**Hand-over: metal detector station for a pumped food line**

I visited an integrator who refits small food plants. They want a floor-standing station that holds a pipeline metal detector, with a magnetic trap ahead of it for loose iron. Each one is fitted into a customer's existing line, about 60 a year.

**What it connects to**
- 2 inch line, axis 930 mm above the finished concrete floor. Product comes from the right.
- The feed hose adaptor is welded to plain 50.8 x 1.6 tube. The outlet hose takes a 2 inch IDF male part to ISO 2853.
- The gap in the line is 1 m.
- Each hose, with its product, hangs up to 150 N on the station.
- 230 V supply, and a contact for the pump. Metal, a fault or lost power must stop the pump.

**Duty**
- Liquid food at up to 6 bar and 80 °C.
- It must find 2 mm balls of steel, brass and stainless. The three test pieces stay at the station.
- Hosed down daily: IP66.

**Cleaning**
- One person opens the line and the trap with hand tools, without lifting more than 8 kg.
- During the wash a straight bypass pipe lies on the line's axis. At line height everything must then stand 100 mm clear of that axis.

**Room**
- When running: 1200 mm along the line, 900 mm deep, 1700 mm above the floor.
- Under 100 kg, so that two fitters can place it with a pallet truck.

**Price and making**
It sells in the middle of the market. Cost matters, but not ahead of hygiene. We are a sheet-metal and machining shop, and this volume pays for no moulds or castings.

# The design

## What hangs on the stand

I take the detector with its carriage as 20 kg and the trap with its supports as 15 kg, both estimates. With 150 N from each hose and about 4 kg of product inside, some 680 N hangs in front of the stand.

The line runs 317 mm in front of the posts, so the moment is 680 × 0.317 = 216 N·m. One 88.9 x 3 post has a section modulus of 16 800 mm³ and would see 13 MPa alone. A 6 mm wall would add 17 kg over two posts for nothing.

Cleaning settles the layout: the detector is too heavy to lift and the trap nearly so, yet both must leave the line's axis.

## Clearing the line by hand

| Choice | Option | At the brief's limits | Result |
|---|---|---|---|
| Stand | one post | the head meets the post after 71 mm; its front is still 47 mm ahead of the axis | fails |
| | two posts, 534 apart | the head passes between them, 230 mm of travel | chosen |
| Detector | lift out | an estimated 11 kg for the head alone, against 8 | fails |
| | hinge down | 196 N × 0.151 m = 30 N·m to catch by hand | loses |
| | slide back | pushed, never carried | chosen |
| Trap | lift off | about 7 kg without its lid and hose, against 8: no margin | loses |
| | one swing link | the union end needs 76° to stand 100 mm clear; the trap meets the test rods' rack at 54° | fails |
| | two links | the elbow carries the trap round the rack's end, then folds it back | chosen |

## The slide

The head sits on a 5 mm tray whose flanges turn down 30° and run in slotted acetal blocks. The slope centres the tray sideways. Each flange bears only on its outer 12 mm, so a slightly wrong bend does not jam it. Play is 0.3 mm on each side.

In line, 187 mm of flange is engaged and the load hangs 152 mm ahead of the guides. The flanges bear 216 mm apart, and the outlet hose hangs 224 mm to the left of the middle, so the left flange, with half of the carriage and of 1 kg of product, carries 103 + 150 × (224 + 108)/216 = 334 N. Its front reaction is 334 × (1 + 152/187) = 605 N, or 605 × cos 30° = 524 N square to the flange. Over 100 mm of flange, 524 × 50 / (100 × 5²/6) = 63 MPa.

The same overhang raises friction. At a coefficient of 0.2 the first push is 196 × 2.63 / cos 30° × 0.2 = 119 N. With the outlet hose still hanging on, it is about 240 N, so that hose comes off or is held up first. At the brief's limit it weighs 150 / 9.81 = 15.3 kg, too much for one person's 8 kg, so the brief is missed here. The remedy is a swinging rest on the stand, which the model doesn't have. It must carry the hose while its union is undone, then hold it aside: with a nut 78 mm across, like the station's own, the hose's axis has to move 100 + 39 = 139 mm. The cradle's size, the arm's reach and the catch that holds it there are still to be worked out, from the diameter, length and bend of the customers' hoses.

A steel bush stops the head in line, and an acetal collar stops it at the rear. An eccentric with 2.5 mm of throw presses a rubber-padded bronze shoe on one flange. It goes 10° past centre, so it stays shut.

## The arm

Links of 240 and 250 mm reach 490 mm. The drained trap and its hose, both taken at the pot's middle, make 297 × 0.49 = 146 N·m at the shoulder. Over ears 86 mm apart that is 1.7 kN on each bush, or 18 MPa on 12 x 8 mm of bronze. Disc springs take up the end play. I estimate the friction at the shoulder at 6 N·m, some 12 N at the trap.

With the links square to each other, the inner one carries 74 N·m in torsion. Its web is 12 mm thick, (12/8)³ = 3.4 times as stiff as the outer link's 8 mm.

## Holding 6 bar

The lid's O-ring groove is 154 mm across outside: 0.6 × 18 600 mm² = 11.2 kN, or 2.8 kN from the pressure alone on each of four M8 screws. Their 6 mm shanks see 99 MPa from it. The screws are captive, and the joint leaks well before the lid is free. A vent valve lets the pressure out first.

The 10 mm base, taken as free to tilt at its edge, sees 1.24 × 0.6 × (91.8/10)² = 63 MPa. It falls 2° to a drain valve. Five 25 mm magnet fingers hang from the lid with 34 mm between neighbours, and come out with it for wiping.

## No metal in the aperture

Metal in the aperture would swamp a 2 mm ball, so the line passes the head in an acetal tube. Steel fittings start 76 mm from the head's sides. The tube is 74 mm across in a 95 mm square aperture.

One transmitter coil lies between two receivers, 30 mm to each side, on one rigid former. Resin fixes them. The head stands on insulators and is earthed by one lead.

## Electronics and conduit

The control box sits above the slide, its face tilted up 17.5° towards a standing reader. Its cover is screwed from the back and closes on a foam gasket. One conduit hangs in a loop long enough for the 230 mm of travel. Two relay contacts in series enable the pump, and both open without power.

## What each family is made of

| Pieces | Material | Process | What it asks of the shape |
|---|---|---|---|
| Posts, rungs | 304 tube | saw, cope | stock diameters |
| Feet, gussets, webs, ears | 304 plate | laser | flat outlines; pivot holes finished after welding |
| Cheeks, channels, tray, straps, cases | 304 | laser, brake | open bends |
| Pot, lid, fittings | 316 | roll, turn, mill, weld | wetted seams ground |
| Union nut | 304 | turn, slot | one profile |
| Product tube, guide blocks, insulators | acetal | turn, mill | from stock |
| Coil former | phenolic laminate | mill | grooves in one set-up |
| Shoe, pivot bushes | phosphor bronze | turn | plain rounds |
| Gaskets, pads | silicone, foam, NBR | laser | flat |
| Valves, screws, glands, supply, display | bought | – | standard holes |

## Building and opening it

Weld each leg, join the legs with the rungs, then add cheeks, channels, lugs and rack. The blocks slide into the channels. The head is potted and bolted to the tray, and the tube is then pushed through it. The pot is tacked to the hanging arm in a jig on the pipe's axis, which takes up sag and weld scatter.

To clean: vent, drain, undo the lid screws and run the union nut back six turns. Swing the trap aside, undo the outlet hose and move it clear (the step that one person can't yet do within 8 kg), open the lock and push the head back.

Four M20 studs are bonded 95 mm deep, up to their lower nuts. Heights in the drawing count from the studs' lower ends.

## Against the brief

| Target | Verdict |
|---|---|
| Axis at 930 mm | met: 1025 − 95 |
| Line connections, 230 V | met: 50.8 x 1.6 inlet stub, 2 inch IDF male outlet, 230 V supply |
| 1 m gap | met by the station: 849 mm; whether the other 151 mm is enough for the hoses' ends and bends is to be worked out from their sizes |
| 1200 x 900 x 1700 mm | met: 1008 x about 740 x 1501 |
| 100 mm clear of the bypass | met at the head: 112 mm, with the arm folded fully back; missed at the outlet hose, which nothing holds aside; to be checked at the feed hose, which turns with the trap, from its length and bend |
| 150 N from each hose | met in the tray, 63 MPa against about 200 at yield, and on the bushes, 18 MPa against over 100; the windowed links are to be tested under load |
| No lift over 8 kg | missed at the outlet hose: up to 15.3 kg; lid with magnets about 5 kg, to be weighed |
| One person, hand tools | missed at the outlet hose, too heavy for one; to be tested at the head: 119 N push |
| Under 100 kg | about 80 kg, to be weighed |
| 6 bar, 80 °C | to be tested, hot and under pressure |
| Loose iron caught, 2 mm balls found | to be tested |
| Pump stop, IP66 | to be tested |
| Test pieces kept at the station | met: three rods in a rack |
| 60 a year, no moulds or castings | met: pieces are cut, bent, spun, turned or milled, and the resin sets in the head's own case |
| Mid-market price | not costed: bought parts and shop hours are to be priced before release |
| Hygiene ahead of cost | wetted seams ground, pot floor falls to its drain; cleanability to be tested |

Trade-offs I accept:
- The studs end 1 mm above their upper nuts, so they must be set to height with a template. The nuts correct almost nothing afterwards.
- Four lid screws are slower than a quick clamp.
- The slide's overhang makes the first push the hardest.

Still open: the union is stainless on stainless and can gall if it runs dry, which daily washing invites. It needs a nut of a galling-resistant alloy, or food-grade grease written into the cleaning routine.

design.py (build123d, millimetres) builds the pieces and their assembly, and ends with product, the parts list, where each made piece names the folder of its shop programs. Its other words: bodies: what moves as one, the first standing still; joins: how the copies of a body hold; joints: a tree, each at 0 in the pose drawn; after: joints that move first; holds_by: the pair that keeps a setting, or hand, or load; loose: taken away before the rest moves; flexible: thin and springy; stops: copies that meet at the end of a range; followers: pushed along until they touch; cables: drawn only; order: each copy with the way it comes from, and how far; show: about six seconds of the product at work; stands: false if it is held, hung or bolted down; mounted: what a wall, door or bench holds; comes_out: pulls right out; carries: the load of its use; yearly: how many are made in a year; spec: the ratings, loads, sizes and flows of such a product; turn: leaves its place by turning; drives: what moves each axis; tools: tool points with their payload. Part 1 of 4:

FILE: design.py
"""Pipeline metal detector on a twin-post stand, with a sliding search head and a magnetic trap on a swing arm."""

import math
from functools import cache

from build123d import *


# Stand
POST_D, POST_WALL, POST_X, POST_TOP = 88.9, 3, 267, 1553
POST_R = POST_D / 2
COPE_R = POST_R + 0.1
CAP_T = 2
CAP_FLAT = 22  # flat on the crown for the spinning lathe's tailstock
RUNG_D, RUNG_WALL, RUNG_Z = 60.3, 2, (527, 1223)
VENT_D = 4  # vents for welding the hollow members
FOOT_Z, FOOT_T, FOOT_REACH, FOOT_SPLAY = 113, 8, 260, 20.5
FOOT_TIP_R, FOOT_HEEL_R, FOOT_CROTCH_R = 25, 50, 40
POST_Z = FOOT_Z + FOOT_T
STUD_D, STUD_L, STUD_HOLE = 20, 140, 21
PLATE, BRACKET_T, SHEET = 6, 5, 2
GUSSET_L, GUSSET_H, GUSSET_RELIEF, GUSSET_LAND = 186, 180, 57, 3
WELD_GAP, PRESS, LEAD_IN = 0.2, 0.04, 0.4
CLEAR = {3: 3.4, 4: 4.5, 5: 5.5, 6: 6.6, 8: 9}
TAP = {3: (2.5, 0.5), 5: (4.2, 0.8), 6: (5, 1), 8: (6.8, 1.25), 10: (8.5, 1.5)}  # drill and pitch

# Cheeks: x from the middle of the stand, z from their own middle
CHEEK_Z, CHEEK_ANGLE, CHEEK_Y, CHEEK_BEND_R = 827, 33, 139, 12
CHEEK_ROOT_H, CHEEK_BEND_H = 228, 174
CHEEK_UPPER, CHEEK_LOWER, CHEEK_TOE = (102, 72), (98, -67), (57, -23)
CHEEK_WINDOW, CHEEK_WINDOW_AT, CHEEK_WINDOW_R = (56, 140), 100, 24

# Slide. A guide's own x runs down the tray's flange from its corner, and its z stands square on the flange
TRAY_Z, TRAY_W, TRAY_FLANGE, TRAY_SLOPE, TRAY_CORNER_R = 874, 130, 56, 30, 8
TRAY_FRONT = -435
TRAY_REAR = 22
TRAVEL = 230
GUIDE_L, GUIDE_X, GUIDE_Z = 330, (17, 82), (-38, 22)
BLOCK_X = (GUIDE_X[0], GUIDE_X[1] - BRACKET_T)
BLOCK_CHAMFER, BLOCK_PLAY, SLIDE_PLAY, EDGE_PLAY = 7, 0.6, 0.3, 1  # the chamfers clear the channel's bends
BLOCK_Z = (GUIDE_Z[0] + BRACKET_T, GUIDE_Z[1] - BRACKET_T - BLOCK_PLAY)  # it lies on the channel's lower lip
LAND_X, SLOT_RELIEF = 44, 1  # the flange bears only at its edge, so that its bend may be 2 degrees out
BLOCK_SCREW_Y, BLOCK_SCREW_Z, BLOCK_SCREW_DEPTH = (-100, 0, 100), -13, 21
STOP_X, COLLAR_D, COLLAR_H, COLLAR_CHAMFER, SNUG_HOLE = 38, 28, 12, 1.5, 8.2
COLLAR_Y = -GUIDE_L / 2 - TRAVEL - COLLAR_D / 2
# A bush on the right flange runs in a rebate of the block, whose end stops the head in line. Its screw goes in through the channel, with threadlocker
TRAVEL_X, TRAVEL_Y, TRAVEL_HEAD_HOLE, STOP_BUSH, REBATE_R = 33, 8, 22, (18, 8.2, 7), 8
REBATE_Y = TRAVEL_Y - STOP_BUSH[0] / 2
CONDUIT_D, CONDUIT_HOLE = 17, 46
TRAY_GROMMET = (CONDUIT_HOLE, BRACKET_T, 38, 54, 2)  # hole, panel, bore, flange and its thickness; the gland's nut passes through
GLAND_THREAD, GLAND_THREAD_L, GLAND_HOLE, GLAND_NUT = 25, 8, 25.3, (30, 3.5)
GLAND_FLATS, GLAND_HEX_H, GLAND_H = 29, 6.5, 27  # as tall as a stock M25 gland

# Slide lock: an eccentric lifts a padded shoe against the left flange
CAM_X, CAM_Z, CAM_BORE, CAM_D = 38, -22, 16, 15.9
CAM_HUB_D, CAM_HUB_L, CAM_HUB_GAP, CAM_HUB_CHAMFER = 32, 20, 0.5, 1
ECCENTRIC_D, ECCENTRIC_L, THROW, PAST_CENTRE = 10.8, 26, 2.5, 10
SHOE_Y, SHOE_BORE, SHOE_D, PAD_D, PAD_T, PAD_SQUEEZE = 85, 22, 21.8, 18, 6, 1.4  # about 650 N
CAM_L = GUIDE_L / 2 + CAM_HUB_GAP - SHOE_Y + ECCENTRIC_L / 2
CAM_BORE_DEPTH = 96
DOG_Y, DOG_GROOVE_W, DOG_GROOVE_D = 120, 5.6, 9
CAM_GROOVE_AT = GUIDE_L / 2 + CAM_HUB_GAP - DOG_Y
CAM_PIN_D, CAM_PIN_L, CAM_PIN_R = 6, 30, 11.5
NOTCH_W, NOTCH_DEPTH, NOTCH_START = 8, 10.5, 25
LEVER_ANGLE, LEVER_SWING, LEVER_D, LEVER_REACH, LEVER_SEAT, LEVER_HOLE = 240, 90, 12, 152, 6, 12.1
KNOB_D, KNOB_H, KNOB_THREAD, KNOB_RELIEF, KNOB_RELIEF_D = 32, 29, 11, 2.5, 6.2
LEVER_L = LEVER_REACH - (KNOB_H - KNOB_D / 2) - LEVER_SEAT
ECCENTRIC_ANGLE = 90 + TRAY_SLOPE - PAST_CENTRE - LEVER_ANGLE
CAM_PIN_ANGLE = 90 + TRAY_SLOPE + NOTCH_START - LEVER_ANGLE
SHOE_Z = CAM_Z + ECCENTRIC_D / 2 + THROW * math.cos(math.radians(PAST_CENTRE))
SHOE_DROP = THROW * (math.cos(math.radians(PAST_CENTRE)) - math.cos(math.radians(LEVER_SWING - PAST_CENTRE)))
SHOE_H = round(PAD_SQUEEZE - BRACKET_T - PAD_T - SHOE_Z, 1)
# A ball plunger drops into a dimple of the shaft at each end of the swing: it holds 0.22 N m against the 0.11 of the raised lever
PLUNGER_D, PLUNGER_L, PLUNGER_BALL, PLUNGER_STROKE, PLUNGER_SOCKET = 10, 23, 6, 2, (5, 4)
DETENT_Y, DETENT_PRELOAD, DIMPLE_D, DIMPLE_PILOT = 140, 0.3, 5, (2, 3)
DETENT_AT = GUIDE_L / 2 + CAM_HUB_GAP - DETENT_Y
DIMPLE_ANGLES = [180 + TRAY_SLOPE - LEVER_ANGLE - swing for swing in (0, LEVER_SWING)]
BALL_X = CAM_X + (CAM_D - DIMPLE_D) / 2 + PLUNGER_BALL / math.sqrt(2)

# Search head, about the middle of its aperture
PIPE_Y, PIPE_Z = -317, 1025
HEAD_W, HEAD_H, HEAD_R, HEAD_FRONT, HEAD_REAR = 130, 230, 6, -118, 190
HEAD_SEAM_X = -22  # ground weld seam
FOOT_PITCH = (86, 192)
BOSS_D, BOSS_H, BOSS_SPIGOT_D, BOSS_SPIGOT_H, BOSS_THREAD = 32, 10, 16, 14, 14
INSULATOR_H = PIPE_Z - HEAD_H / 2 - BOSS_H - TRAY_Z
INSULATOR_SPIGOT_D, INSULATOR_SPIGOT_H, INSULATOR_HOLE = 11.6, 4.4, 12
INSULATING_WASHER, LARGE_WASHER = (28, 8.4, 3), (24, 8.4, 2)  # outside, bore, thickness: 10 kN in the bolt make 30 MPa in the laminate
NAME_PLATE, NAME_PLATE_AT, NAME_PLATE_T = (200, 30), (72, 82), 1
LINER_W, LINER_WALL, LINER_R, LINER_GAP = 100, 2.5, 4, 0.5  # stock square tube
SCREEN_T, SCREEN_L = 0.1, 120  # a resistive coat in the former's bore: it stops the electric field and passes the magnetic one
SCREEN_PIN_X, SCREEN_PIN_D, SCREEN_PIN_L, SCREEN_PIN_HOLE = 15, 2, 20, 2.1
FORMER_W, FORMER_R, FORMER_BORE, FORMER_BORE_R, FORMER_L, FORMER_CHAMFER = 130, 16, 104, 8.5, 125, 1
# Each coil is wound close and fills its groove. With the former's play in the case the receivers differ by 1.7 % at most; the head board trims 2.2 %
COIL_X, COIL_TURNS, WIRE_D, WIRE_PITCH, COIL_JOG, GROOVE_DEPTH = (-30, 0, 30), 4, 1.5, 1.6, 16, 5
GROOVE_W = COIL_TURNS * WIRE_PITCH
COIL_HALF = FORMER_W / 2 - GROOVE_DEPTH + WIRE_PITCH / 2
COIL_R = FORMER_R - FORMER_W / 2 + COIL_HALF
COIL_RISE = GROOVE_W - WIRE_PITCH
BULKHEAD_Y, TAIL_Z, LEAD_Z, LEAD_D, FILL_HOLE, FILL_AT = 115, 80, 85, 1.2, 20, (-25, -85)
TAIL_GROMMET = (20, SHEET, 15, 25, 2)
# Each lead runs from a coil's tail or the screen's pin to its place in the grommet
LEADS = [((x + s * COIL_RISE / 2, 0, TAIL_Z), (x / 7, BULKHEAD_Y - TAIL_GROMMET[4], LEAD_Z + s * LEAD_D / 2)) for x in COIL_X for s in (-1, 1)]
LEADS.append(((SCREEN_PIN_X, 0, FORMER_BORE / 2 + SCREEN_PIN_L), (SCREEN_PIN_X / 7, BULKHEAD_Y - TAIL_GROMMET[4], LEAD_Z - 3)))
FRAME_W, HEAD_GLAND_Y, HEAD_EARTH_AT = 18, 160, (28, -88)
COVER_SCREWS = [(x, z) for x in (-55, 55) for z in (-105, -35, 35, 105)] + [(0, -105), (0, 105)]
# The cover goes down on a spacer at each screw. Its sponge gasket then takes 90 N a screw, which bows it by 0.03
GASKET_T, GASKET_INSET, COVER_SPACER = 6, 0.5, (8, 5.3, 4)
COVER_SCREW_L, COVER_SCREW_FLANGE, BONDED_SEAL = 12, (11.8, 1), (10, 5.7, 1)
BOARD_T, STANDOFF_D, STANDOFF_L, STANDOFF_THREAD = 1.6, 5, 8, 6
BOARD_LIFT = SHEET + STANDOFF_L
HEAD_BOARD, HEAD_BOARD_HOLES = (84, 140), (72, 96, 2, 2)
HEAD_PLUGS, PLUG_PITCH = {"cable": (0, -58), "signal": (-1, 24), "transmitter": (18, 60), "receivers": (-14, 60)}, 2.5  # JST XH
BOARD_HOLE, BOARD_R = 3.2, 3
HEAD_BOARD_Y = BULKHEAD_Y + BOARD_LIFT

# Product tube and its saddles
BORE, PIPE_D = 47.6, 50.8  # 2 inch sanitary tube to BS 4825
TUBE_D, TUBE_HALF, SLEEVE_D, SLEEVE_L, NECK_D = 74, 141, 76, 36, 52
SOCKET_THREAD, SOCKET_PITCH, SOCKET_THREAD_L, SOCKET_RELIEF = 64, 2, 18, 4
SPIGOT_THREAD_L, SPIGOT_RELIEF_D = 19, 61
SEAL_BORE, SOCKET_DEPTH = 58, 30
TUBE_GASKET, TUBE_GASKET_SQUEEZE = (57.5, 50, 2), 0.4  # with the fitting home on its shoulder it fills 92 % of its room, and spreads to the bore when hot
SPIGOT_L = SOCKET_DEPTH - TUBE_GASKET[2] + TUBE_GASKET_SQUEEZE
STRAP_W, STRAP_HEEL, STRAP_KNEE, STRAP_X, STRAP_TOP, STRAP_BOLT_X, STRAP_BOLT_PITCH = 80, 18, 58, 156, 1004, 32, 46
STRAP_ADJUST = 3  # each way, to bring the keepers over the sleeves
SADDLE_PLAY = 0.3
# Each keeper is a slit ring, bolted to both horns of its strap. Its pinch screw, at 4 kN, grips the sleeve with 100 N m wherever the thread has left it.
# Places are y and z from the pipe's axis
KEEPER_T, KEEPER_BORE, KEEPER_D, KEEPER_FOOT, KEEPER_LUG, KEEPER_SLIT, KEEPER_R = 12, 76.1, 82, (-45, -27), (53, 19), 2, 2
KEEPER_SCREWS, KEEPER_SCREW_L, PINCH_Y, PINCH_L, PINCH_THREAD = ((-31, -36), (31, -36)), 20, 46, 30, 13
SPANNER_AT, SPANNER_D, SPANNER_DEPTH = 28, 6, 4  # a pin spanner screws the fitting home
# Union to ISO 2853 (IDF), 2 inch: male part, liner and round nut
IDF_D, IDF_PITCH, IDF_THREAD_L, IDF_NOSE_D, IDF_NOSE_L = 64.05, 3.175, 13, 56, 2
IDF_FLANKS, IDF_ROOT_W, IDF_ROOT_D, IDF_NUT_BORE, IDF_NUT_ROOT_D = 29, 1.2, 60.6, 61.1, 64.4
FITTING_L, IDF_CHAMFER, IDF_GASKET_D, IDF_GASKET_T, IDF_GASKET_SQUEEZE = 83, 2, 59.5, 2, 0.3
LINER_FLANGE_D, LINER_FLANGE_T = 60, 4
NUT_D = 78  # leaves 3.1 of wall between slot and thread relief
NUT_DEPTH, NUT_LIP, NUT_BORE, NUT_RELIEF, NUT_TURNS = 19, 4, 51.2, 5, 6
NUT_SLOTS, NUT_SLOT_W, NUT_SLOT_DEPTH = 6, 8, 3.5  # square, as in DIN 1804, for a hinged hook spanner 60 to 90
UNION_X = TUBE_HALF + FITTING_L + IDF_GASKET_T

# Magnetic trap
POT_X, POT_Z, POT_D, POT_WALL, SHELL_H = 400, 954, 190, 3, 102
POT_FIT_D = POT_D - 2 * (POT_WALL + WELD_GAP)
POT_BASE_T, POT_BASE_LIFT, FLOOR_FALL, DRAIN_R, DRAIN_ANGLE = 10, 4, 2, 75, 98  # the floor falls to a drain between the cradle's arms
VENT_R, VENT_ANGLE = 60, 108  # lets the air out on filling, and the pressure before opening
# Drain and vent are weld-in hygienic valves. Each shuts flush with the wetted face, has its thread behind a stem seal and its spindle captive,
# and lets out downward behind the pot, away from the hand. Sizes run outward from the wetted face
DRAIN = dict(seat=10, body=24, chamber=18, spout_z=19, reach=50, drop=30, stem=12, pitch=1.5, turns=4, nut=8, knob=(36, 12), grams=(105, 90))
VENT = dict(seat=4, body=16, chamber=10, spout_z=12, reach=46, drop=-30, stem=6, pitch=1, turns=2, nut=4, knob=(24, 8), grams=(39, 21))
SEAT_ANGLE, SPOUT_WALL, STEM_SEAL_L, STEM_COLLAR, KNOB_GAP, KNOB_TOP = 30, 1, 4, 2, 0.5, 2
STUB_IN, STUB_END, STUB_HOLE = 88, 225, 51.2
# The neck, from its seal face. It butts on the shell, in a ground weld seam; its underside rises inward, so that it traps no air
NECK_BORE, NECK_RISE, NECK_H, NECK_CONE, NECK_CHAMFER = 140, 3.5, 25, 20, 1
SEAL_Z = POT_Z + SHELL_H + NECK_H
# Four captive screws hold the lid on a face seal, with 3.1 kN each at 6 bar. Once they are slack it leaks, long before it is free
LID_RING, LID_RING_W, LID_RING_DEPTH = (148, 3), 4, 2.4
LID_SCREWS, LID_SCREW_R, LID_SCREW_L, LID_SCREW_THREAD, LID_SCREW_SHANK, LID_SCREW_TURNS = 4, 84, 25, 10, 6, 9
LID_COUNTERBORE, LID_THREAD_L, NECK_THREAD_L = (14, 7), 3, 13
LID_H, LID_SKIRT, LID_PLAY, LID_DEPTH, LID_EDGE_R, LID_LIFT = 24, 3, 0.3, 16, 3, 140
LID_Z = SEAL_Z - LID_SKIRT
HANDLE_D, HANDLE_W, HANDLE_H, HANDLE_R = 10, 90, 39, 12
FINGERS, FINGER_R, FINGER_D, FINGER_WALL, FINGER_SEAT, FINGER_SEAT_D = 5, 50, 25, 1, 1.5, 25.2
MAGNETS, MAGNET_D, MAGNET_L, POLE_D, POLE_T = 3, 22, 25, 22.4, 5
PLUG_SPIGOT, PLUG_SPIGOT_D, PLUG_CAP, PLUG_CHAMFER = 3, 22.6, 3, 1
PLUG_STEM, PLUG_STEM_D = 20, 12  # holds the magnets away from the closing weld
FINGER_PAD_T, FINGER_PAD_SQUEEZE = 6, 2  # takes up the scatter of the stack's length
STACK_TOP = PLUG_STEM + MAGNETS * (MAGNET_L + POLE_T) + POLE_T
FINGER_L = STACK_TOP + FINGER_PAD_T - FINGER_PAD_SQUEEZE
FINGER_Z = LID_Z + LID_DEPTH + FINGER_SEAT - FINGER_L

# Swing arm
INNER_L, INNER_ANGLE, SHOULDER_SWING = 240, -14.5, 45
OUTER_L, OUTER_ANGLE, ELBOW_SWING = 250, 233, 120
EAR_R, EAR_TAIL, EAR_TAIL_W, EAR_PITCH, WEB_START = 24, 55, 24, 86, 26
INNER_T, OUTER_T = 12, 8  # the inner web carries the trap in torsion
HORN_L, HORN_W, HORN_OVERRUN, LUG_W = 31, 9, 3, 58
WEB_H = EAR_PITCH + PLATE
CRADLE_R, CRADLE_TIP_H, CRADLE_FINGER_W, CRADLE_FINGER_H = 96, 51, 11, 15
INNER_WINDOW = ((68, -12), (68, -62), (175, -14))
OUTER_WINDOW = ((69, -19), (69, -80), (196, -52))
CRADLE_WINDOW = ((11, -19), (11, -50), (112, -21))
WINDOW_R = 4
PIVOT_D, PIVOT_L, PIVOT_THREAD, PIVOT_THREAD_L, PIVOT_HOLE = 12, 16, 10, 16, 10.2
BUSH_D, BUSH_FLANGE_D, BUSH_FLANGE_T, BUSH_BORE = 16, 30, 2.3, 12.05
# Disc springs in series press each bush's flange on the ear that it carries, with about 650 N
THRUST_WASHER, SPRING_SEAT = (24, 13, 2.5), (28, 12.5, 1.5)  # outside, bore, thickness
DISCS, DISC_SPRING, DISC_FREE_H = 3, (25, 12.2, 0.9), 1.6
EAR_STEP = PLATE + BUSH_FLANGE_T
DISC_Z = PLATE + THRUST_WASHER[2] + SPRING_SEAT[2]
DISC_H = (PIVOT_L - BUSH_FLANGE_T - DISC_Z) / DISCS

# Rack and test rods
RACK_W, RACK_HOLE, RACK_CORNER_R = 248, 16, 4
RACK_GUSSET_L, RACK_GUSSET_W, RACK_GUSSET_Z = 140, 32, (1070, 1194)  # behind the rack
RACK_LINE = ((-35, 1203), (0, 1203), (0, 1064), (-49, 1049), (-49, 1009), (-15, 995))
ROD_W, ROD_L, ROD_Y, ROD_PITCH, ROD_CROWN, ROD_CROWN_R = 14, 265, -20, 45, 3.5, 10
SPHERE_D, SPHERE_HOLE, ROD_PLUG_D, ROD_PLUG_L = 2, 2.1, 5, 10

# Control box, about the middle of its back
BOX_Y, BOX_Z, BOX_W, BOX_H, BOX_R, BOX_T = 106, 1459, 250, 254, 9, 1.5
BOX_SLOPE, BOX_FACE, BOX_SEAM = 17.5, 120, 80
BOX_SEAM_X = -40  # ground weld seam
COVER_PLAY, COVER_R = 0.75, 10  # the cover's skirt slides over the walls
COVER_TAB = 10  # the side skirts wrap round the corners, to a ground weld seam
WINDOW, WINDOW_AT, KEYPAD, KEYPAD_AT = (96, 102), 42, (200, 24), -87
TAB_X, TAB_Z, TAB_W = 138, 79, 36
BRACKET_ANGLE, BRACKET_ROOT_H, BRACKET_BEND_H, BRACKET_END, BRACKET_WAIST = 45, 141, 194, 124, 147
BRACKET_WINDOW = ((71, 46), (128, 59))
BOX_GLAND_Y = -43
PANE_T, PANE_LAP, DISPLAY, DISPLAY_GLASS, DISPLAY_HOLES, DISPLAY_STANDOFF_L = 4, 7, (130, 116), (104, 110, 7), (120, 100), 15
PANE, PANE_R = tuple(size + 2 * PANE_LAP for size in WINDOW), 3
PANE_TAPE_T = 1  # a frame of foam tape seals the pane, and lets it grow against the steel
DISPLAY_DEPTH = BOX_T + DISPLAY_STANDOFF_L
# A foam gasket in the cover closes on a frame that is welded to the walls; its squeeze may be 1 mm out
BOX_FRAME_W, BOX_FRAME_T, BOX_GASKET_INSET, BOX_GASKET_W, BOX_GASKET_T, BOX_GASKET_SQUEEZE = 20, 3, 8.5, 10, 10, 3
RIM_DEPTH = BOX_T + BOX_GASKET_T - BOX_GASKET_SQUEEZE + BOX_FRAME_T
TAIL_SLOT, TAIL_SLOT_X = (18, 4), 45
PILLAR_X, PILLAR_Z, PILLAR_D, PILLAR_TAP, PILLAR_MOUTH = 96, 68, 10, 12, 8  # the countersunk mouth finds a screw that is 2 off
# Hidden hinge: a pin on each of the cover's two arms runs in the slot of a track on the box's floor. The cover slides off the walls, then tips forward
# until its arms lie on the frame. It hooks in from above, short of the slot's end. The pivot is that end, as depth and z
HINGE_PIVOT, HINGE_SLIDE, HINGE_SWING, HINGE_ENTRY, HINGE_X, HINGE_T, HINGE_GAP = (130, -96), 42, 85, 9, 85, 3, 1
HINGE_PIN, HINGE_SLOT_W, HINGE_EYE_R, HINGE_ARM_H, TRACK_END, TRACK_LIP = (6, 12), 6.4, 7, 60, 9, 11
MAIN_BOARD, MAIN_BOARD_HOLES, MAIN_BOARD_Z = (150, 90), (70, 80, 3, 2), 60
MAIN_PLUGS = {"supply": (-36, -36), "head": (-18, -36), "signal": (-33, -24), "keypad": (22, -38), "relay": (52, -36), "display": (-20, 37)}
RAIL_X, RAIL_Z, RAIL_L, RAIL_STUDS = -38, -55, 100, 88
BREAKER_X, BREAKER, SUPPLY_X, SUPPLY = -56, (36, 84, 50, 70), -20, (35, 90, 36, 55)
INLET_AT, RELAY_SOCKET_AT, SOCKET_HOLE = (-92, 14), (70, -50), 16.2
EARTHS_AT, COVER_EARTH_AT = ((-94, -26), (94, -26), (40, -90)), (64, -42)  # for the mains, the cover and the head

UP = (Align.CENTER, Align.CENTER, Align.MIN)
DOWN = (Align.CENTER, Align.CENTER, Align.MAX)


def polar(radius, angle):
    return Vector(radius * math.cos(math.radians(angle)), radius * math.sin(math.radians(angle)))


ELBOW = Vector(POT_X, PIPE_Y) - polar(OUTER_L, OUTER_ANGLE)
SHOULDER = ELBOW - polar(INNER_L, INNER_ANGLE)
LUG_REACH = (Vector(POST_X, 0) - SHOULDER).length
LUG_ANGLE = math.degrees(math.atan2(-SHOULDER.Y, POST_X - SHOULDER.X))
GUIDE = Pos(TRAY_W / 2, 0, TRAY_Z) * Rot(0, TRAY_SLOPE, 0)
SLOPE_COS, SLOPE_TAN = math.cos(math.radians(BOX_SLOPE)), math.tan(math.radians(BOX_SLOPE))


def sloped(depth):
    """A plane parallel to the control box's face, so far in front of the middle of its back."""
    return Plane(origin=(0, -depth, 0), x_dir=(1, 0, 0), z_dir=(0, -1, SLOPE_TAN))


def outline(*points):
    """A polygon, whichever way round its points go."""
    points = [tuple(p)[:2] for p in points]
    area = sum(a[0] * b[1] - b[0] * a[1] for a, b in zip(points, points[1:] + points[:1]))
    return Face(Wire.make_polygon(points if area > 0 else points[::-1]))


def rounded(points, radius):
    with BuildSketch(mode=Mode.PRIVATE) as shape:
        add(outline(*points))
        fillet(shape.vertices(), radius)
    return shape.sketch


def strip(points, thickness, radius):
    """The section of a sheet that is bent along this middle line, with this inside radius."""
    points = [Vector(p) for p in points]
    ways = [(b - a).normalized() for a, b in zip(points, points[1:])]
    sides = []
    for side in (thickness / 2, -thickness / 2):
        beside = [Vector(-w.Y, w.X) * side for w in ways]
        edges, last = [], points[0] + beside[0]
        for k, corner in enumerate(points[1:-1]):
            turn = math.atan2(ways[k].cross(ways[k + 1]).Z, ways[k].dot(ways[k + 1]))
            back = (radius + thickness / 2) * math.tan(abs(turn) / 2)
            start, end = corner - ways[k] * back + beside[k], corner + ways[k + 1] * back + beside[k + 1]
            edges += [Edge.make_line(last, start), Edge.make_tangent_arc(start, ways[k], end)]
            last = end
        sides.append((points[0] + beside[0], edges + [Edge.make_line(last, points[-1] + beside[-1])], points[-1] + beside[-1]))
    (a0, a, a1), (b0, b, b1) = sides
    return Face(Wire([*a, *b, Edge.make_line(a0, b0), Edge.make_line(a1, b1)]))


def turned(*points):
    """A half section of (radius, z) points, to be revolved about z."""
    return Plane.XZ * outline(*points)


def tapped(d, depth):
    """A blind thread along z, with the drilled hole running on for three pitches."""
    drill, pitch = TAP[d]
    return Solid.make_cylinder(d / 2, depth).fuse(Solid.make_cylinder(drill / 2, depth + 3 * pitch))


# ---- Stand

def make_post():
    with BuildPart() as post:
        with BuildSketch():
            Circle(POST_R)
            Circle(POST_R - POST_WALL, mode=Mode.SUBTRACT)
        extrude(amount=POST_TOP - POST_Z)
        with BuildSketch(Plane.YZ):
            with Locations(*[(0, z - POST_Z) for z in RUNG_Z]):
                Circle(VENT_D / 2)
        extrude(amount=-POST_D, mode=Mode.SUBTRACT)
    return post.part


CAP_R = POST_R - CAP_T
CAP_CROWN = math.sqrt(CAP_R**2 - (CAP_FLAT / 2) ** 2)


def make_post_cap():
    with BuildPart() as cap:
        for radius, top, mode in ((POST_R, CAP_CROWN + CAP_T, Mode.ADD), (CAP_R, CAP_CROWN, Mode.SUBTRACT)):
            edge = (math.sqrt(radius**2 - top**2), top)
            with BuildSketch(Plane.XZ):
                with BuildLine():
                    Polyline((radius, 0), (0, 0), (0, top), edge)
                    RadiusArc(edge, (radius, 0), radius)
                make_face()
            revolve(axis=Axis.Z, mode=mode)
    return cap.part


RUNG_HALF = POST_X - math.sqrt(POST_R**2 - (RUNG_D / 2 - RUNG_WALL) ** 2)


def make_rung():
    with BuildPart() as rung:
        with BuildSketch(Plane.YZ):
            Circle(RUNG_D / 2)
            Circle(RUNG_D / 2 - RUNG_WALL, mode=Mode.SUBTRACT)
        extrude(amount=RUNG_HALF, both=True)
        with GridLocations(2 * POST_X, 0, 2, 1):  # coped to the posts
            Cylinder(COPE_R, 2 * RUNG_D, mode=Mode.SUBTRACT)
    return rung.part


def make_foot():
    flank = math.degrees(math.acos((FOOT_HEEL_R - FOOT_TIP_R) / FOOT_REACH))
    with BuildPart() as foot:
        with BuildSketch() as plan:
            Circle(FOOT_HEEL_R)
            for angle in (90 - FOOT_SPLAY, FOOT_SPLAY - 90):
                tip = polar(FOOT_REACH, angle)
                add(outline(polar(FOOT_HEEL_R, angle - flank), tip + polar(FOOT_TIP_R, angle - flank), tip + polar(FOOT_TIP_R, angle + flank), polar(FOOT_HEEL_R, angle + flank)))
                with Locations(tip):
                    Circle(FOOT_TIP_R)
                    Circle(STUD_HOLE / 2, mode=Mode.SUBTRACT)
            fillet([v for v in plan.vertices() if abs(v.Y) < 0.01 and v.X > FOOT_HEEL_R], FOOT_CROTCH_R)
            Circle(FOOT_T / 2, mode=Mode.SUBTRACT)  # drains the post
        extrude(amount=FOOT_T)
    return foot.part


def make_gusset():
    with BuildPart() as gusset:
        with BuildSketch():
            add(outline((0, 0), (GUSSET_L, 0), (GUSSET_L, GUSSET_LAND), (GUSSET_LAND, GUSSET_H), (0, GUSSET_H)))
            Circle(GUSSET_RELIEF, mode=Mode.SUBTRACT)
        extrude(amount=PLATE / 2, both=True)
    return gusset.part


def wing_bend(angle, depth, thickness, radius):
    """For a plate that leaves a post at this angle and is bent parallel to the rungs: the length of its leg, and the x where its flange starts."""
    back = (radius + thickness / 2) * math.tan(math.radians(90 - angle) / 2)
    return depth / math.cos(math.radians(angle)) - back, -depth * math.tan(math.radians(angle)) - back


def wing(leg, flange, angle, depth, height, thickness, radius, mirrored):
    """A cheek or box bracket about its post's axis: leg, bend and flange."""
    start = wing_bend(angle, depth, thickness, radius)[1]
    with BuildPart() as plate:
        extrude(Plane.XZ.offset(depth) * flange, amount=thickness / 2, both=True)
        with BuildSketch(Plane.YZ.offset(start)):
            with Locations((-depth, 0)):
                Rectangle(thickness, height)
        revolve(axis=Axis((start, radius + thickness / 2 - depth, 0), (0, 0, 1)), revolution_arc=90 - angle)
        extrude(Rot(0, 0, 270 - angle) * (Plane.XZ * leg), amount=thickness / 2, both=True)
        if mirrored:
            mirror(about=Plane.YZ, mode=Mode.REPLACE)
    return plate.part


def cheek(mirrored):
    leg_end, start = wing_bend(CHEEK_ANGLE, CHEEK_Y, PLATE, CHEEK_BEND_R)
    with BuildSketch() as leg:
        add(outline((POST_R, -CHEEK_ROOT_H / 2), (leg_end, -CHEEK_BEND_H / 2), (leg_end, CHEEK_BEND_H / 2), (POST_R, CHEEK_ROOT_H / 2)))
        with Locations((CHEEK_WINDOW_AT, 0)):
            RectangleRounded(*CHEEK_WINDOW, CHEEK_WINDOW_R, mode=Mode.SUBTRACT)
    guide = Pos(TRAY_W / 2 - POST_X, TRAY_Z - CHEEK_Z) * Rot(0, 0, -TRAY_SLOPE)
    upper, lower, toe = (Vector(x - POST_X, z) for x, z in (CHEEK_UPPER, CHEEK_LOWER, CHEEK_TOE))
    lips = [(guide * Pos(x, z)).position for x, z in ((GUIDE_X[0] + 2, GUIDE_Z[0]), (GUIDE_X[0] + 6, GUIDE_Z[1]))]
    with BuildSketch() as flange:
        add(outline((start, CHEEK_BEND_H / 2), (start, -CHEEK_BEND_H / 2), lower, toe, *lips, upper))
        with Locations(guide * Pos(GUIDE_X[0], sum(GUIDE_Z) / 2)):  # jaw for the guide channel
            RectangleRounded(2 * (GUIDE_X[1] - GUIDE_X[0] + WELD_GAP), GUIDE_Z[1] - GUIDE_Z[0] + 2 * WELD_GAP, 2 * BRACKET_T, mode=Mode.SUBTRACT)
    return wing(leg.sketch, flange.sketch, CHEEK_ANGLE, CHEEK_Y, CHEEK_BEND_H, PLATE, CHEEK_BEND_R, mirrored)


def make_cheek_a():
    return cheek(False)


def make_cheek_b():
    return cheek(True)


def box_bracket(mirrored):
    depth = BOX_Y + BRACKET_T / 2
    leg_end, start = wing_bend(BRACKET_ANGLE, depth, BRACKET_T, BRACKET_T + 2)
    with BuildSketch() as leg:
        add(outline((POST_R, -BRACKET_ROOT_H / 2), (leg_end, -BRACKET_BEND_H / 2), (leg_end, BRACKET_BEND_H / 2), (POST_R, BRACKET_ROOT_H / 2)))
        add(rounded([*BRACKET_WINDOW, *[(s, -z) for s, z in BRACKET_WINDOW[::-1]]], 8), mode=Mode.SUBTRACT)
    end, waist, neck = BRACKET_END - POST_X, BRACKET_WAIST - POST_X, TAB_Z - TAB_W / 2
    with BuildSketch() as flange:
        with BuildLine():
            Polyline((end, neck), (end, BRACKET_BEND_H / 2), (start, BRACKET_BEND_H / 2), (start, -BRACKET_BEND_H / 2), (end, -BRACKET_BEND_H / 2), (end, -neck))
            ThreePointArc((end, -neck), (waist - 6, 0), (end, neck))
        make_face()
        fillet(flange.vertices().group_by(Axis.X)[0], 8)
        with Locations(*[(TAB_X - POST_X, z) for z in (-TAB_Z, TAB_Z)]):
            Circle(CLEAR[8] / 2, mode=Mode.SUBTRACT)
    return wing(leg.sketch, flange.sketch, BRACKET_ANGLE, depth, BRACKET_BEND_H, BRACKET_T, BRACKET_T + 2, mirrored)


def make_box_bracket_left():
    return box_bracket(False)


def make_box_bracket_right():
    return box_bracket(True)


# ---- Slide and lock

def make_guide_channel():
    x, low, high = GUIDE_X[1] - BRACKET_T / 2, GUIDE_Z[0] + BRACKET_T / 2, GUIDE_Z[1] - BRACKET_T / 2
    with BuildPart() as channel:
        extrude(Plane.XZ * strip([(GUIDE_X[0], high), (x, high), (x, low), (GUIDE_X[0], low)], BRACKET_T, BRACKET_T + 1.5), amount=GUIDE_L / 2, both=True)
        with Locations(Plane.YZ.offset(GUIDE_X[1])):
            with Locations(*[(y, BLOCK_SCREW_Z) for y in BLOCK_SCREW_Y]):
                Hole(CLEAR[8] / 2, BRACKET_T)
        with Locations((TRAVEL_X, TRAVEL_Y, GUIDE_Z[1])):
            Hole(TRAVEL_HEAD_HOLE / 2, BRACKET_T)
        with Locations(*[(CAM_X, y, GUIDE_Z[0]) for y in (-DOG_Y, DOG_Y)]):
            Hole(5 / 2, BRACKET_T)  # M5
    return channel.part


BLOCK_SECTION = [(BLOCK_X[0], BLOCK_Z[0]), (BLOCK_X[1] - BLOCK_CHAMFER, BLOCK_Z[0]), (BLOCK_X[1], BLOCK_Z[0] + BLOCK_CHAMFER),
                 (BLOCK_X[1], BLOCK_Z[1] - BLOCK_CHAMFER), (BLOCK_X[1] - BLOCK_CHAMFER, BLOCK_Z[1]), (BLOCK_X[0], BLOCK_Z[1])]
NOTCH_SHORT = math.degrees((NOTCH_W - CAM_PIN_D - 0.1) / 2 / CAM_PIN_R)
NOTCH_FROM, NOTCH_ARC = 90 - NOTCH_START - LEVER_SWING + NOTCH_SHORT, LEVER_SWING - 2 * NOTCH_SHORT


def make_guide_block():
    """Bored alike at both ends; one block serves either side, and the left one takes the lever."""
    with BuildSketch() as notch:  # its ends stop the lever
        SlotArc(CenterArc((CAM_X, CAM_Z), CAM_PIN_R, NOTCH_FROM, NOTCH_ARC, mode=Mode.PRIVATE), NOTCH_W)
    with BuildPart() as block:
        extrude(Plane.XZ * outline(*BLOCK_SECTION), amount=GUIDE_L / 2, both=True)
        with Locations((0, 0, -BRACKET_T / 2)):  # slot for the tray's flange
            Box(2 * (TRAY_FLANGE + EDGE_PLAY), GUIDE_L, BRACKET_T + 2 * SLIDE_PLAY, mode=Mode.SUBTRACT)
            Box(2 * LAND_X, GUIDE_L, BRACKET_T + 2 * (SLIDE_PLAY + SLOT_RELIEF), mode=Mode.SUBTRACT)
        for end in (1, -1):
            with BuildSketch(Plane.XZ.offset(end * GUIDE_L / 2)):
                with Locations((CAM_X, CAM_Z)):
                    Circle(CAM_BORE / 2)
            extrude(amount=-end * CAM_BORE_DEPTH, mode=Mode.SUBTRACT)
            with Locations((CAM_X, end * SHOE_Y, -BRACKET_T / 2)):
                Cylinder(SHOE_BORE / 2, -BLOCK_Z[0], align=DOWN, mode=Mode.SUBTRACT)
            with Locations((CAM_X, end * DOG_Y, CAM_Z)):
                Cylinder(CLEAR[6] / 2, CAM_BORE, align=DOWN, mode=Mode.SUBTRACT)
        extrude(Plane.XZ.offset(-GUIDE_L / 2) * notch.sketch, amount=NOTCH_DEPTH, dir=(0, -1, 0), mode=Mode.SUBTRACT)
        with BuildSketch():  # rebate for the stop bush, inboard of the land
            add(rounded([(0, REBATE_Y), (LAND_X, REBATE_Y), (LAND_X, GUIDE_L), (0, GUIDE_L)], REBATE_R))
        extrude(amount=BLOCK_Z[1], mode=Mode.SUBTRACT)
        with Locations(Pos(BLOCK_X[1], DETENT_Y, CAM_Z) * Rot(0, 90, 0)):
            Hole(PLUNGER_D / 2, BLOCK_X[1] - CAM_X)  # M10
        with Locations(*[Pos(BLOCK_X[1], y, BLOCK_SCREW_Z) * Rot(0, -90, 0) for y in BLOCK_SCREW_Y]):
            add(tapped(8, BLOCK_SCREW_DEPTH), mode=Mode.SUBTRACT)
    return block.part


DIMPLES = [Rot(0, 0, angle) * Pos(CAM_D / 2, 0, -DETENT_AT) * Rot(0, 90, 0) for angle in DIMPLE_ANGLES]


def make_cam_shaft():
    r, hub, journal, groove = CAM_D / 2, CAM_HUB_D / 2, ECCENTRIC_L - CAM_L, -CAM_GROOVE_AT
    with BuildPart() as shaft:
        revolve(turned((0, CAM_HUB_L), (hub - CAM_HUB_CHAMFER, CAM_HUB_L), (hub, CAM_HUB_L - CAM_HUB_CHAMFER), (hub, 0), (r, 0), (r, groove + DOG_GROOVE_W / 2), (DOG_GROOVE_D / 2, groove + DOG_GROOVE_W / 2),
                       (DOG_GROOVE_D / 2, groove - DOG_GROOVE_W / 2), (r, groove - DOG_GROOVE_W / 2), (r, journal), (0, journal)), Axis.Z)
        with Locations(polar(THROW, ECCENTRIC_ANGLE) + (0, 0, journal)):
            Cylinder(ECCENTRIC_D / 2, ECCENTRIC_L, align=DOWN)
        with Locations(polar(CAM_PIN_R, CAM_PIN_ANGLE)):
            Cylinder(CAM_PIN_D / 2, CAM_HUB_L, align=UP, mode=Mode.SUBTRACT)  # right through
        with Locations(Pos(LEVER_SEAT, 0, CAM_HUB_L / 2) * Rot(0, 90, 0)):
            Cylinder(LEVER_HOLE / 2, hub, align=UP, mode=Mode.SUBTRACT)
        with Locations(*DIMPLES):
            CounterSinkHole(DIMPLE_PILOT[0] / 2, DIMPLE_D / 2, DIMPLE_PILOT[1], counter_sink_angle=90)
    return shaft.part


def lever_tip():
    """M8 for the knob, from the tip to the shoulder."""
    tip, relief = LEVER_L + KNOB_THREAD, LEVER_L + KNOB_RELIEF
    return [(8 / 2 - 0.8, tip), (8 / 2, tip - 0.8), (8 / 2, relief), (KNOB_RELIEF_D / 2, relief), (KNOB_RELIEF_D / 2, LEVER_L), (LEVER_D / 2, LEVER_L)]


def make_lever():
    with BuildPart() as lever:
        revolve(turned((0, LEVER_L + KNOB_THREAD), *lever_tip(), (LEVER_D / 2, LEAD_IN), (LEVER_D / 2 - LEAD_IN, 0), (0, 0)), Axis.Z)
    return lever.part


def make_lock_shoe():
    with BuildPart() as shoe:
        Cylinder(SHOE_D / 2, SHOE_H, align=UP)
        chamfer(shoe.edges().filter_by(GeomType.CIRCLE), LEAD_IN)
    return shoe.part


def make_lock_pad():
    with BuildPart() as pad:
        Cylinder(PAD_D / 2, PAD_T, align=UP)
    return pad.part


def make_tray():
    """About the middle of its top, at the posts."""
    corner = Vector(TRAY_W / 2 - BRACKET_T / 2 * math.tan(math.radians(TRAY_SLOPE / 2)), -BRACKET_T / 2)
    tip = Vector(TRAY_W / 2, 0) + polar(TRAY_FLANGE, -TRAY_SLOPE) + polar(BRACKET_T / 2, 270 - TRAY_SLOPE)
    with BuildPart() as tray:
        section = strip([(-tip.X, tip.Y), (-corner.X, corner.Y), corner, tip], BRACKET_T, BRACKET_T + 2)
        extrude(Plane.XZ.offset(-TRAY_REAR) * section, amount=TRAY_REAR - TRAY_FRONT, dir=(0, -1, 0))
        fillet([e for e in tray.edges().filter_by(GeomType.LINE) if abs(abs(e.center().X) - tip.X) < 0.01], TRAY_CORNER_R)
        with Locations((0, PIPE_Y)):
            with GridLocations(*FOOT_PITCH, 2, 2):
                Hole(INSULATOR_HOLE / 2, BRACKET_T)
            with GridLocations(2 * STRAP_BOLT_X, STRAP_BOLT_PITCH, 2, 2):
                Hole(CLEAR[8] / 2, BRACKET_T)
            with Locations((0, HEAD_GLAND_Y)):
                Hole(CONDUIT_HOLE / 2, BRACKET_T)
        with BuildSketch(Plane(Pos(0, 0, -TRAY_Z) * GUIDE)):
            with Locations((TRAVEL_X, TRAVEL_Y)):
                Circle(8 / 2)  # M8
            with Locations((STOP_X, COLLAR_Y)):
                Circle(CLEAR[8] / 2)
        extrude(amount=-BRACKET_T, mode=Mode.SUBTRACT)
    return tray.part


def make_stop_collar():
    with BuildPart() as collar:
        Cylinder(COLLAR_D / 2, COLLAR_H, align=UP)
        chamfer(collar.edges().sort_by(Axis.Z)[-1], COLLAR_CHAMFER)
        Hole(SNUG_HOLE / 2)
    return collar.part


def make_stop_bush():
    return plain_tube(*STOP_BUSH)


def make_strap():
    """About the middle of the tray's top, under the pipe."""
    half = BRACKET_T / 2
    with BuildPart() as strap:
        line = [(STRAP_HEEL, half), (STRAP_KNEE, half), (STRAP_X, half + STRAP_X - STRAP_KNEE), (STRAP_X, STRAP_TOP - TRAY_Z)]
        extrude(Plane.XZ * strip(line, BRACKET_T, BRACKET_T + 2), amount=STRAP_W / 2, both=True)
        with BuildSketch(Plane.YZ.offset(STRAP_X)):
            with Locations((0, PIPE_Z - TRAY_Z)):
                Circle(SLEEVE_D / 2 + SADDLE_PLAY)
                with Locations(*KEEPER_SCREWS):
                    Circle(6 / 2)  # M6
        extrude(amount=BRACKET_T, both=True, mode=Mode.SUBTRACT)
        with BuildSketch():
            with Locations(*[(STRAP_BOLT_X, s * STRAP_BOLT_PITCH / 2) for s in (-1, 1)]):
                SlotCenterToCenter(2 * STRAP_ADJUST, CLEAR[8])
        extrude(amount=BRACKET_T, mode=Mode.SUBTRACT)
    return strap.part


def keeper_blank(bore):
    (low, high), (lug, seat) = KEEPER_FOOT, KEEPER_LUG
    with BuildPart() as blank:
        with BuildSketch() as plan:
            Circle(KEEPER_D / 2)
            add(outline((-STRAP_W / 2, high), (-STRAP_W / 2, low), (STRAP_W / 2, low), (lug, -seat), (lug, seat), (0, seat), (0, high)))
            fillet([v for v in plan.vertices() if abs(v.Y) > 1], KEEPER_R)
            Circle(bore / 2, mode=Mode.SUBTRACT)
        extrude(amount=KEEPER_T / 2, both=True)
    return blank.part


def make_keeper():
    """About the pipe's axis, with the slit to the rear"""
    with BuildPart() as keeper:
        add(keeper_blank(KEEPER_BORE))
        with Locations(*KEEPER_SCREWS):
            Hole(CLEAR[6] / 2)
        with Locations(Pos(PINCH_Y, 0) * Rot(90, 0, 0)):
            Cylinder(CLEAR[6] / 2, KEEPER_LUG[1], align=DOWN, mode=Mode.SUBTRACT)
            add(tapped(6, PINCH_THREAD), mode=Mode.SUBTRACT)
        with Locations((KEEPER_LUG[0], 0)):
            Box(KEEPER_D / 2, KEEPER_SLIT, KEEPER_T, mode=Mode.SUBTRACT)
    return keeper.part


def make_insulator():
    with BuildPart() as insulator:
        Cylinder(BOSS_D / 2, INSULATOR_H, align=UP)
        Cylinder(INSULATOR_SPIGOT_D / 2, INSULATOR_SPIGOT_H, align=DOWN)
        Hole(CLEAR[8] / 2)
    return insulator.part


def make_insulating_washer():
    return plain_tube(*INSULATING_WASHER)


# ---- Search head

def head_case(side):
    x, z = side * (HEAD_W - SHEET) / 2, (HEAD_H - SHEET) / 2
    with BuildPart() as case:
        section = strip([(HEAD_SEAM_X, z), (x, z), (x, -z), (HEAD_SEAM_X, -z)], SHEET, HEAD_R - SHEET)
        extrude(Plane.XZ.offset(-HEAD_REAR) * section, amount=HEAD_REAR - HEAD_FRONT - SHEET, dir=(0, -1, 0))
        with BuildSketch(Plane.YZ):
            RectangleRounded(LINER_W + 2 * LINER_GAP, LINER_W + 2 * LINER_GAP, LINER_R)
        extrude(amount=HEAD_W, both=True, mode=Mode.SUBTRACT)
        with Locations((0, 0, -z)):
            with GridLocations(*FOOT_PITCH, 2, 2):
                Hole(BOSS_SPIGOT_D / 2 + WELD_GAP, SHEET)
            with Locations((0, HEAD_GLAND_Y)):
                Hole(GLAND_HOLE / 2, SHEET)
    return case.part


def make_head_case_left():
    return head_case(-1)


def make_head_case_right():
    return head_case(1)


HEAD_INSIDE = (HEAD_W - 2 * SHEET - WELD_GAP, HEAD_H - 2 * SHEET - WELD_GAP, HEAD_R - SHEET)
HEAD_OPENING = (HEAD_W - 2 * FRAME_W, HEAD_H - 2 * FRAME_W, HEAD_R)


def make_head_front():
    with BuildPart() as front:
        with BuildSketch():
            RectangleRounded(HEAD_W, HEAD_H, HEAD_R)
        extrude(amount=SHEET)
    return front.part


def make_bulkhead():
    """Dams the resin and carries the head board"""
    with BuildPart() as bulkhead:
        with BuildSketch():
            RectangleRounded(*HEAD_INSIDE)
            with Locations((0, LEAD_Z)):
                Circle(TAIL_GROMMET[0] / 2, mode=Mode.SUBTRACT)
            with Locations(FILL_AT):
                Circle(FILL_HOLE / 2, mode=Mode.SUBTRACT)
        extrude(amount=SHEET)
    return bulkhead.part


def head_end(size, thickness, hole, open_middle):
    with BuildPart() as plate:
        with BuildSketch():
            RectangleRounded(*size)
            if open_middle:
                RectangleRounded(*HEAD_OPENING, mode=Mode.SUBTRACT)
            with Locations(*COVER_SCREWS):
                Circle(hole / 2, mode=Mode.SUBTRACT)
        extrude(amount=thickness)
    return plate.part


def make_head_frame():
    return head_end(HEAD_INSIDE, BRACKET_T, 5, True)  # M5


def make_head_gasket():
    return head_end((HEAD_W - 2 * GASKET_INSET, HEAD_H - 2 * GASKET_INSET, HEAD_R), GASKET_T, COVER_SPACER[0], True)


def make_head_cover():
    return head_end((HEAD_W, HEAD_H, HEAD_R), SHEET, CLEAR[5], False)


def make_head_boss():
    with BuildPart() as boss:
        Cylinder(BOSS_D / 2, BOSS_H, align=UP)
        Cylinder(BOSS_SPIGOT_D / 2, BOSS_H + BOSS_SPIGOT_H, align=UP)
        add(tapped(8, BOSS_THREAD), mode=Mode.SUBTRACT)
    return boss.part


def make_name_plate():
    with BuildPart() as plate:
        with BuildSketch():
            RectangleRounded(*NAME_PLATE, 3)
        extrude(amount=NAME_PLATE_T)
    return plate.part


def make_aperture_liner():
    with BuildPart() as liner:
        with BuildSketch():
            RectangleRounded(LINER_W, LINER_W, LINER_R)
            offset(amount=-LINER_WALL, mode=Mode.SUBTRACT)
        extrude(amount=HEAD_W / 2, both=True)
    return liner.part


def make_screen():
    with BuildPart() as screen:
        with BuildSketch():
            RectangleRounded(FORMER_BORE, FORMER_BORE, FORMER_BORE_R)
            offset(amount=-SCREEN_T, mode=Mode.SUBTRACT)
        extrude(amount=SCREEN_L / 2, both=True)
    return screen.part

def make_coil_former():
    """Its x points down."""
    with BuildPart() as former:
        with BuildSketch():
            RectangleRounded(FORMER_W, FORMER_W, FORMER_R)
            RectangleRounded(FORMER_BORE, FORMER_BORE, FORMER_BORE_R, mode=Mode.SUBTRACT)
        extrude(amount=FORMER_L / 2, both=True)
        chamfer(former.faces().filter_by(Plane.XY).edges(), FORMER_CHAMFER)
        with BuildSketch(*[Plane.XY.offset(z) for z in COIL_X]):
            Rectangle(FORMER_W + 2, FORMER_W + 2)
            RectangleRounded(FORMER_W - 2 * GROOVE_DEPTH, FORMER_W - 2 * GROOVE_DEPTH, FORMER_R - GROOVE_DEPTH, mode=Mode.SUBTRACT)
        extrude(amount=GROOVE_W / 2, both=True, mode=Mode.SUBTRACT)
        with Locations(Pos(-FORMER_W / 2, 0, SCREEN_PIN_X) * Rot(0, -90, 0)):
            Hole(SCREEN_PIN_HOLE / 2, (FORMER_W - FORMER_BORE) / 2)
    return former.part


def coil_corners():
    """The wire's way round the former. It steps to the next turn on top, where both tails leave side by side."""
    levels = [k * WIRE_PITCH - COIL_RISE / 2 for k in range(COIL_TURNS)]
    corners = []
    for z in levels:
        corners += [(-COIL_HALF, COIL_JOG / 2, z), *[(x * COIL_HALF, y * COIL_HALF, z) for x, y in ((-1, 1), (1, 1), (1, -1), (-1, -1))], (-COIL_HALF, -COIL_JOG / 2, z)]
    return [(-TAIL_Z, 0, levels[0]), (-COIL_HALF, 0, levels[0]), *corners[1:-1], (-COIL_HALF, 0, levels[-1]), (-TAIL_Z, 0, levels[-1])]


def bent_wire(corners, radius, diameter):
    corners = [Vector(c) for c in corners]
    with BuildPart() as wire:
        with BuildLine():
            last = corners[0]
            for before, corner, after in zip(corners, corners[1:], corners[2:]):
                way, onward = (corner - before).normalized(), (after - corner).normalized()
                back = radius * math.tan(math.radians(way.get_angle(onward)) / 2)
                Line(last, corner - way * back)
                last = corner + onward * back
                TangentArc(corner - way * back, last, tangent=way)
            Line(last, corners[-1])
        with BuildSketch(Plane(corners[0], z_dir=corners[1] - corners[0])):
            Circle(diameter / 2)
        sweep()
    return wire.part


@cache
def make_coil():
    return bent_wire(coil_corners(), COIL_R, WIRE_D)


def make_potting():
    """The resin as it sets in the case, round former and liner; what runs into the grooves is left out"""
    with BuildPart() as resin:
        with BuildSketch(Plane.XZ.offset(-BULKHEAD_Y)):
            RectangleRounded(HEAD_W - 2 * SHEET, HEAD_H - 2 * SHEET, HEAD_R - SHEET)
        extrude(amount=BULKHEAD_Y - HEAD_FRONT - SHEET)
        with BuildSketch(Plane.YZ):
            RectangleRounded(LINER_W + 2 * LINER_GAP, LINER_W + 2 * LINER_GAP, LINER_R)
        extrude(amount=HEAD_W / 2, both=True)
        with BuildSketch(Plane.YZ):
            RectangleRounded(LINER_W, LINER_W, LINER_R)
        extrude(amount=HEAD_W / 2, both=True, mode=Mode.SUBTRACT)
        with BuildSketch(Plane.YZ):
            RectangleRounded(FORMER_W, FORMER_W, FORMER_R)
            RectangleRounded(FORMER_BORE - 2 * SCREEN_T, FORMER_BORE - 2 * SCREEN_T, FORMER_BORE_R - SCREEN_T, mode=Mode.SUBTRACT)
        extrude(amount=FORMER_L / 2, both=True, mode=Mode.SUBTRACT)
        for tip, end in LEADS:
            with Locations((*tip[:2], tip[2] + LEAD_D)):
                Box(SCREEN_PIN_D + 0.4, COIL_R, tip[2] + LEAD_D - FORMER_W / 2, align=DOWN, mode=Mode.SUBTRACT)
            with Locations(Plane(tip, z_dir=Vector(end) - tip)):
                Cylinder(LEAD_D / 2 + 0.2, BULKHEAD_Y + LEAD_D, align=UP, mode=Mode.SUBTRACT)
        with Locations(Pos(0, BULKHEAD_Y, LEAD_Z) * Rot(-90, 0, 0)):
            Hole(TAIL_GROMMET[3] / 2, TAIL_GROMMET[4])
        with Locations((0, 0, -HEAD_H / 2)):
            with GridLocations(*FOOT_PITCH, 2, 2):
                Cylinder(BOSS_SPIGOT_D / 2, BOSS_SPIGOT_H, align=UP, mode=Mode.SUBTRACT)
    return resin.part


def bare_board(size, holes):
    with BuildPart() as board:
        with BuildSketch():
            RectangleRounded(*size, BOARD_R)
            with GridLocations(*holes):
                Circle(BOARD_HOLE / 2, mode=Mode.SUBTRACT)
        extrude(amount=BOARD_T)
    return board.part


def make_head_board():
    return bare_board(HEAD_BOARD, HEAD_BOARD_HOLES)


def make_main_board():
    return bare_board(MAIN_BOARD, MAIN_BOARD_HOLES)


# ---- Product line

def tube_end():
    """(radius, distance from the shoulder) along one spigot of the product tube."""
    thread, nose = SOCKET_THREAD / 2, SEAL_BORE / 2 - 0.1
    return [(TUBE_D / 2, 0), (SPIGOT_RELIEF_D / 2, 0), (SPIGOT_RELIEF_D / 2, SOCKET_RELIEF), (thread, SOCKET_RELIEF), (thread, SPIGOT_THREAD_L - 1.5), (thread - 1.5, SPIGOT_THREAD_L),
            (nose, SPIGOT_THREAD_L), (nose, SPIGOT_L - LEAD_IN), (nose - LEAD_IN, SPIGOT_L)]


def make_product_tube():
    end = [(r, TUBE_HALF + z) for r, z in (*tube_end(), (BORE / 2, SPIGOT_L))]
    with BuildPart() as tube:
        revolve(turned(*end, *[(r, -z) for r, z in end[::-1]]), Axis.Z)
    return tube.part


def make_tube_gasket():
    return plain_tube(*TUBE_GASKET)


IDF_THREAD_END = FITTING_L - IDF_NOSE_L
IDF_THREAD_START = IDF_THREAD_END - IDF_THREAD_L
IDF_FIRST_GROOVE = IDF_THREAD_START - IDF_PITCH
NUT_FIRST_GROOVE = IDF_FIRST_GROOVE + IDF_PITCH / 2 - (FITTING_L + IDF_GASKET_T + LINER_FLANGE_T)
SOCKET_RELIEF_D, NUT_RELIEF_D = 64.5, 64.8
SPANNER_HOLE = Pos(0, SLEEVE_D / 2, SPANNER_AT) * Rot(-90, 0, 0)


def idf_groove(root, mouth, z):
    """One turn of the union's trapezoidal groove, from its root's radius out past the crest."""
    wide = IDF_ROOT_W / 2 + abs(mouth - root) * math.tan(math.radians(IDF_FLANKS / 2))
    section = turned((root, z - IDF_ROOT_W / 2), (mouth, z - wide), (mouth, z + wide), (root, z + IDF_ROOT_W / 2))
    return Solid.sweep(section, Edge.make_helix(IDF_PITCH, IDF_PITCH, root, (0, 0, z)), is_frenet=True)


def fitting_section():
    """Sleeve, male part and socket, each from its own end of the fitting."""
    sleeve, male, seal, relief = SLEEVE_D / 2, IDF_D / 2, SEAL_BORE / 2, SOCKET_THREAD_L + SOCKET_RELIEF
    return ([(sleeve - 0.5, 0), (sleeve, 0.5)],
            [(IDF_NOSE_D / 2, FITTING_L), (IDF_NOSE_D / 2, IDF_THREAD_END), (male - IDF_CHAMFER, IDF_THREAD_END), (male, IDF_THREAD_END - IDF_CHAMFER),
             (male, IDF_THREAD_START + IDF_CHAMFER), (male - IDF_CHAMFER, IDF_THREAD_START), (NECK_D / 2, IDF_THREAD_START), (NECK_D / 2, SLEEVE_L), (sleeve - 1, SLEEVE_L), (sleeve, SLEEVE_L - 1)],
            [(SOCKET_THREAD / 2, 0), (SOCKET_THREAD / 2, SOCKET_THREAD_L), (SOCKET_RELIEF_D / 2, SOCKET_THREAD_L), (SOCKET_RELIEF_D / 2, relief),
             (seal + 0.6, relief), (seal, relief + 1), (seal, SOCKET_DEPTH), (BORE / 2, SOCKET_DEPTH), (BORE / 2, FITTING_L)])


def make_end_fitting():
    sleeve, male, socket = fitting_section()
    with BuildPart() as fitting:
        revolve(turned(*sleeve, *male[::-1], *socket[::-1]), Axis.Z)
        for k in range(6):
            add(idf_groove(IDF_ROOT_D / 2, IDF_D / 2 + 0.3, IDF_FIRST_GROOVE + k * IDF_PITCH), mode=Mode.SUBTRACT)
        with Locations(SPANNER_HOLE):
            Hole(SPANNER_D / 2, SPANNER_DEPTH)
    return fitting.part


UNION_LINER_L = POT_X - STUB_IN - UNION_X


def make_union_liner():
    with BuildPart() as liner:
        Cylinder(LINER_FLANGE_D / 2, LINER_FLANGE_T, align=UP)
        Cylinder(PIPE_D / 2, UNION_LINER_L, align=UP)
        Hole(BORE / 2)
    return liner.part


def nut_section():
    """Outside and inside, from the mouth."""
    r, bore, relief = NUT_D / 2, IDF_NUT_BORE / 2, NUT_RELIEF_D / 2
    return ([(r - 1, -NUT_DEPTH), (r, 1 - NUT_DEPTH), (r, NUT_LIP - 2), (r - 2, NUT_LIP)],
            [(relief, -NUT_DEPTH), (bore, relief - bore - NUT_DEPTH), (bore, -NUT_RELIEF), (relief, -NUT_RELIEF), (relief, 0), (NUT_BORE / 2, 0), (NUT_BORE / 2, NUT_LIP)])


def make_union_nut():
    outside, inside = nut_section()
    with BuildPart() as nut:
        revolve(turned(*outside, *inside[::-1]), Axis.Z)
        for k in range(6):
            add(idf_groove(IDF_NUT_ROOT_D / 2, IDF_NUT_BORE / 2 - 0.3, NUT_FIRST_GROOVE + k * IDF_PITCH), mode=Mode.SUBTRACT)
        with PolarLocations(NUT_D / 2, NUT_SLOTS):
            Box(2 * NUT_SLOT_DEPTH, NUT_SLOT_W, 2 * NUT_DEPTH, mode=Mode.SUBTRACT)
    return nut.part


def plain_tube(outside, inside, length):
    with BuildPart() as tube:
        Cylinder(outside / 2, length, align=UP)
        Hole(inside / 2)
    return tube.part


def make_inlet_stub():
    return plain_tube(PIPE_D, BORE, STUB_END - STUB_IN)


def make_pot_base():
    with BuildPart() as base:
        Cylinder(POT_FIT_D / 2, POT_BASE_T, align=UP)
        with Locations((DRAIN_R, 0, POT_BASE_T)):
            Hole((DRAIN["body"] + WELD_GAP) / 2)
    return base.part


PORT_Z = PIPE_Z - POT_Z


def make_pot_shell():
    with BuildPart() as shell:
        Cylinder(POT_D / 2, SHELL_H, align=UP)
        Hole(POT_D / 2 - POT_WALL)
        with Locations(Pos(0, 0, PORT_Z) * Rot(0, 90, 0)):
            Hole(STUB_HOLE / 2)
    return shell.part


LID_GROOVE_R = LID_RING[0] / 2 + LID_RING[1] - LID_RING_W / 2  # the ring lies against the groove's outer wall
LID_SCREW_PLACES = [polar(LID_SCREW_R, k * 360 / LID_SCREWS) for k in range(LID_SCREWS)]
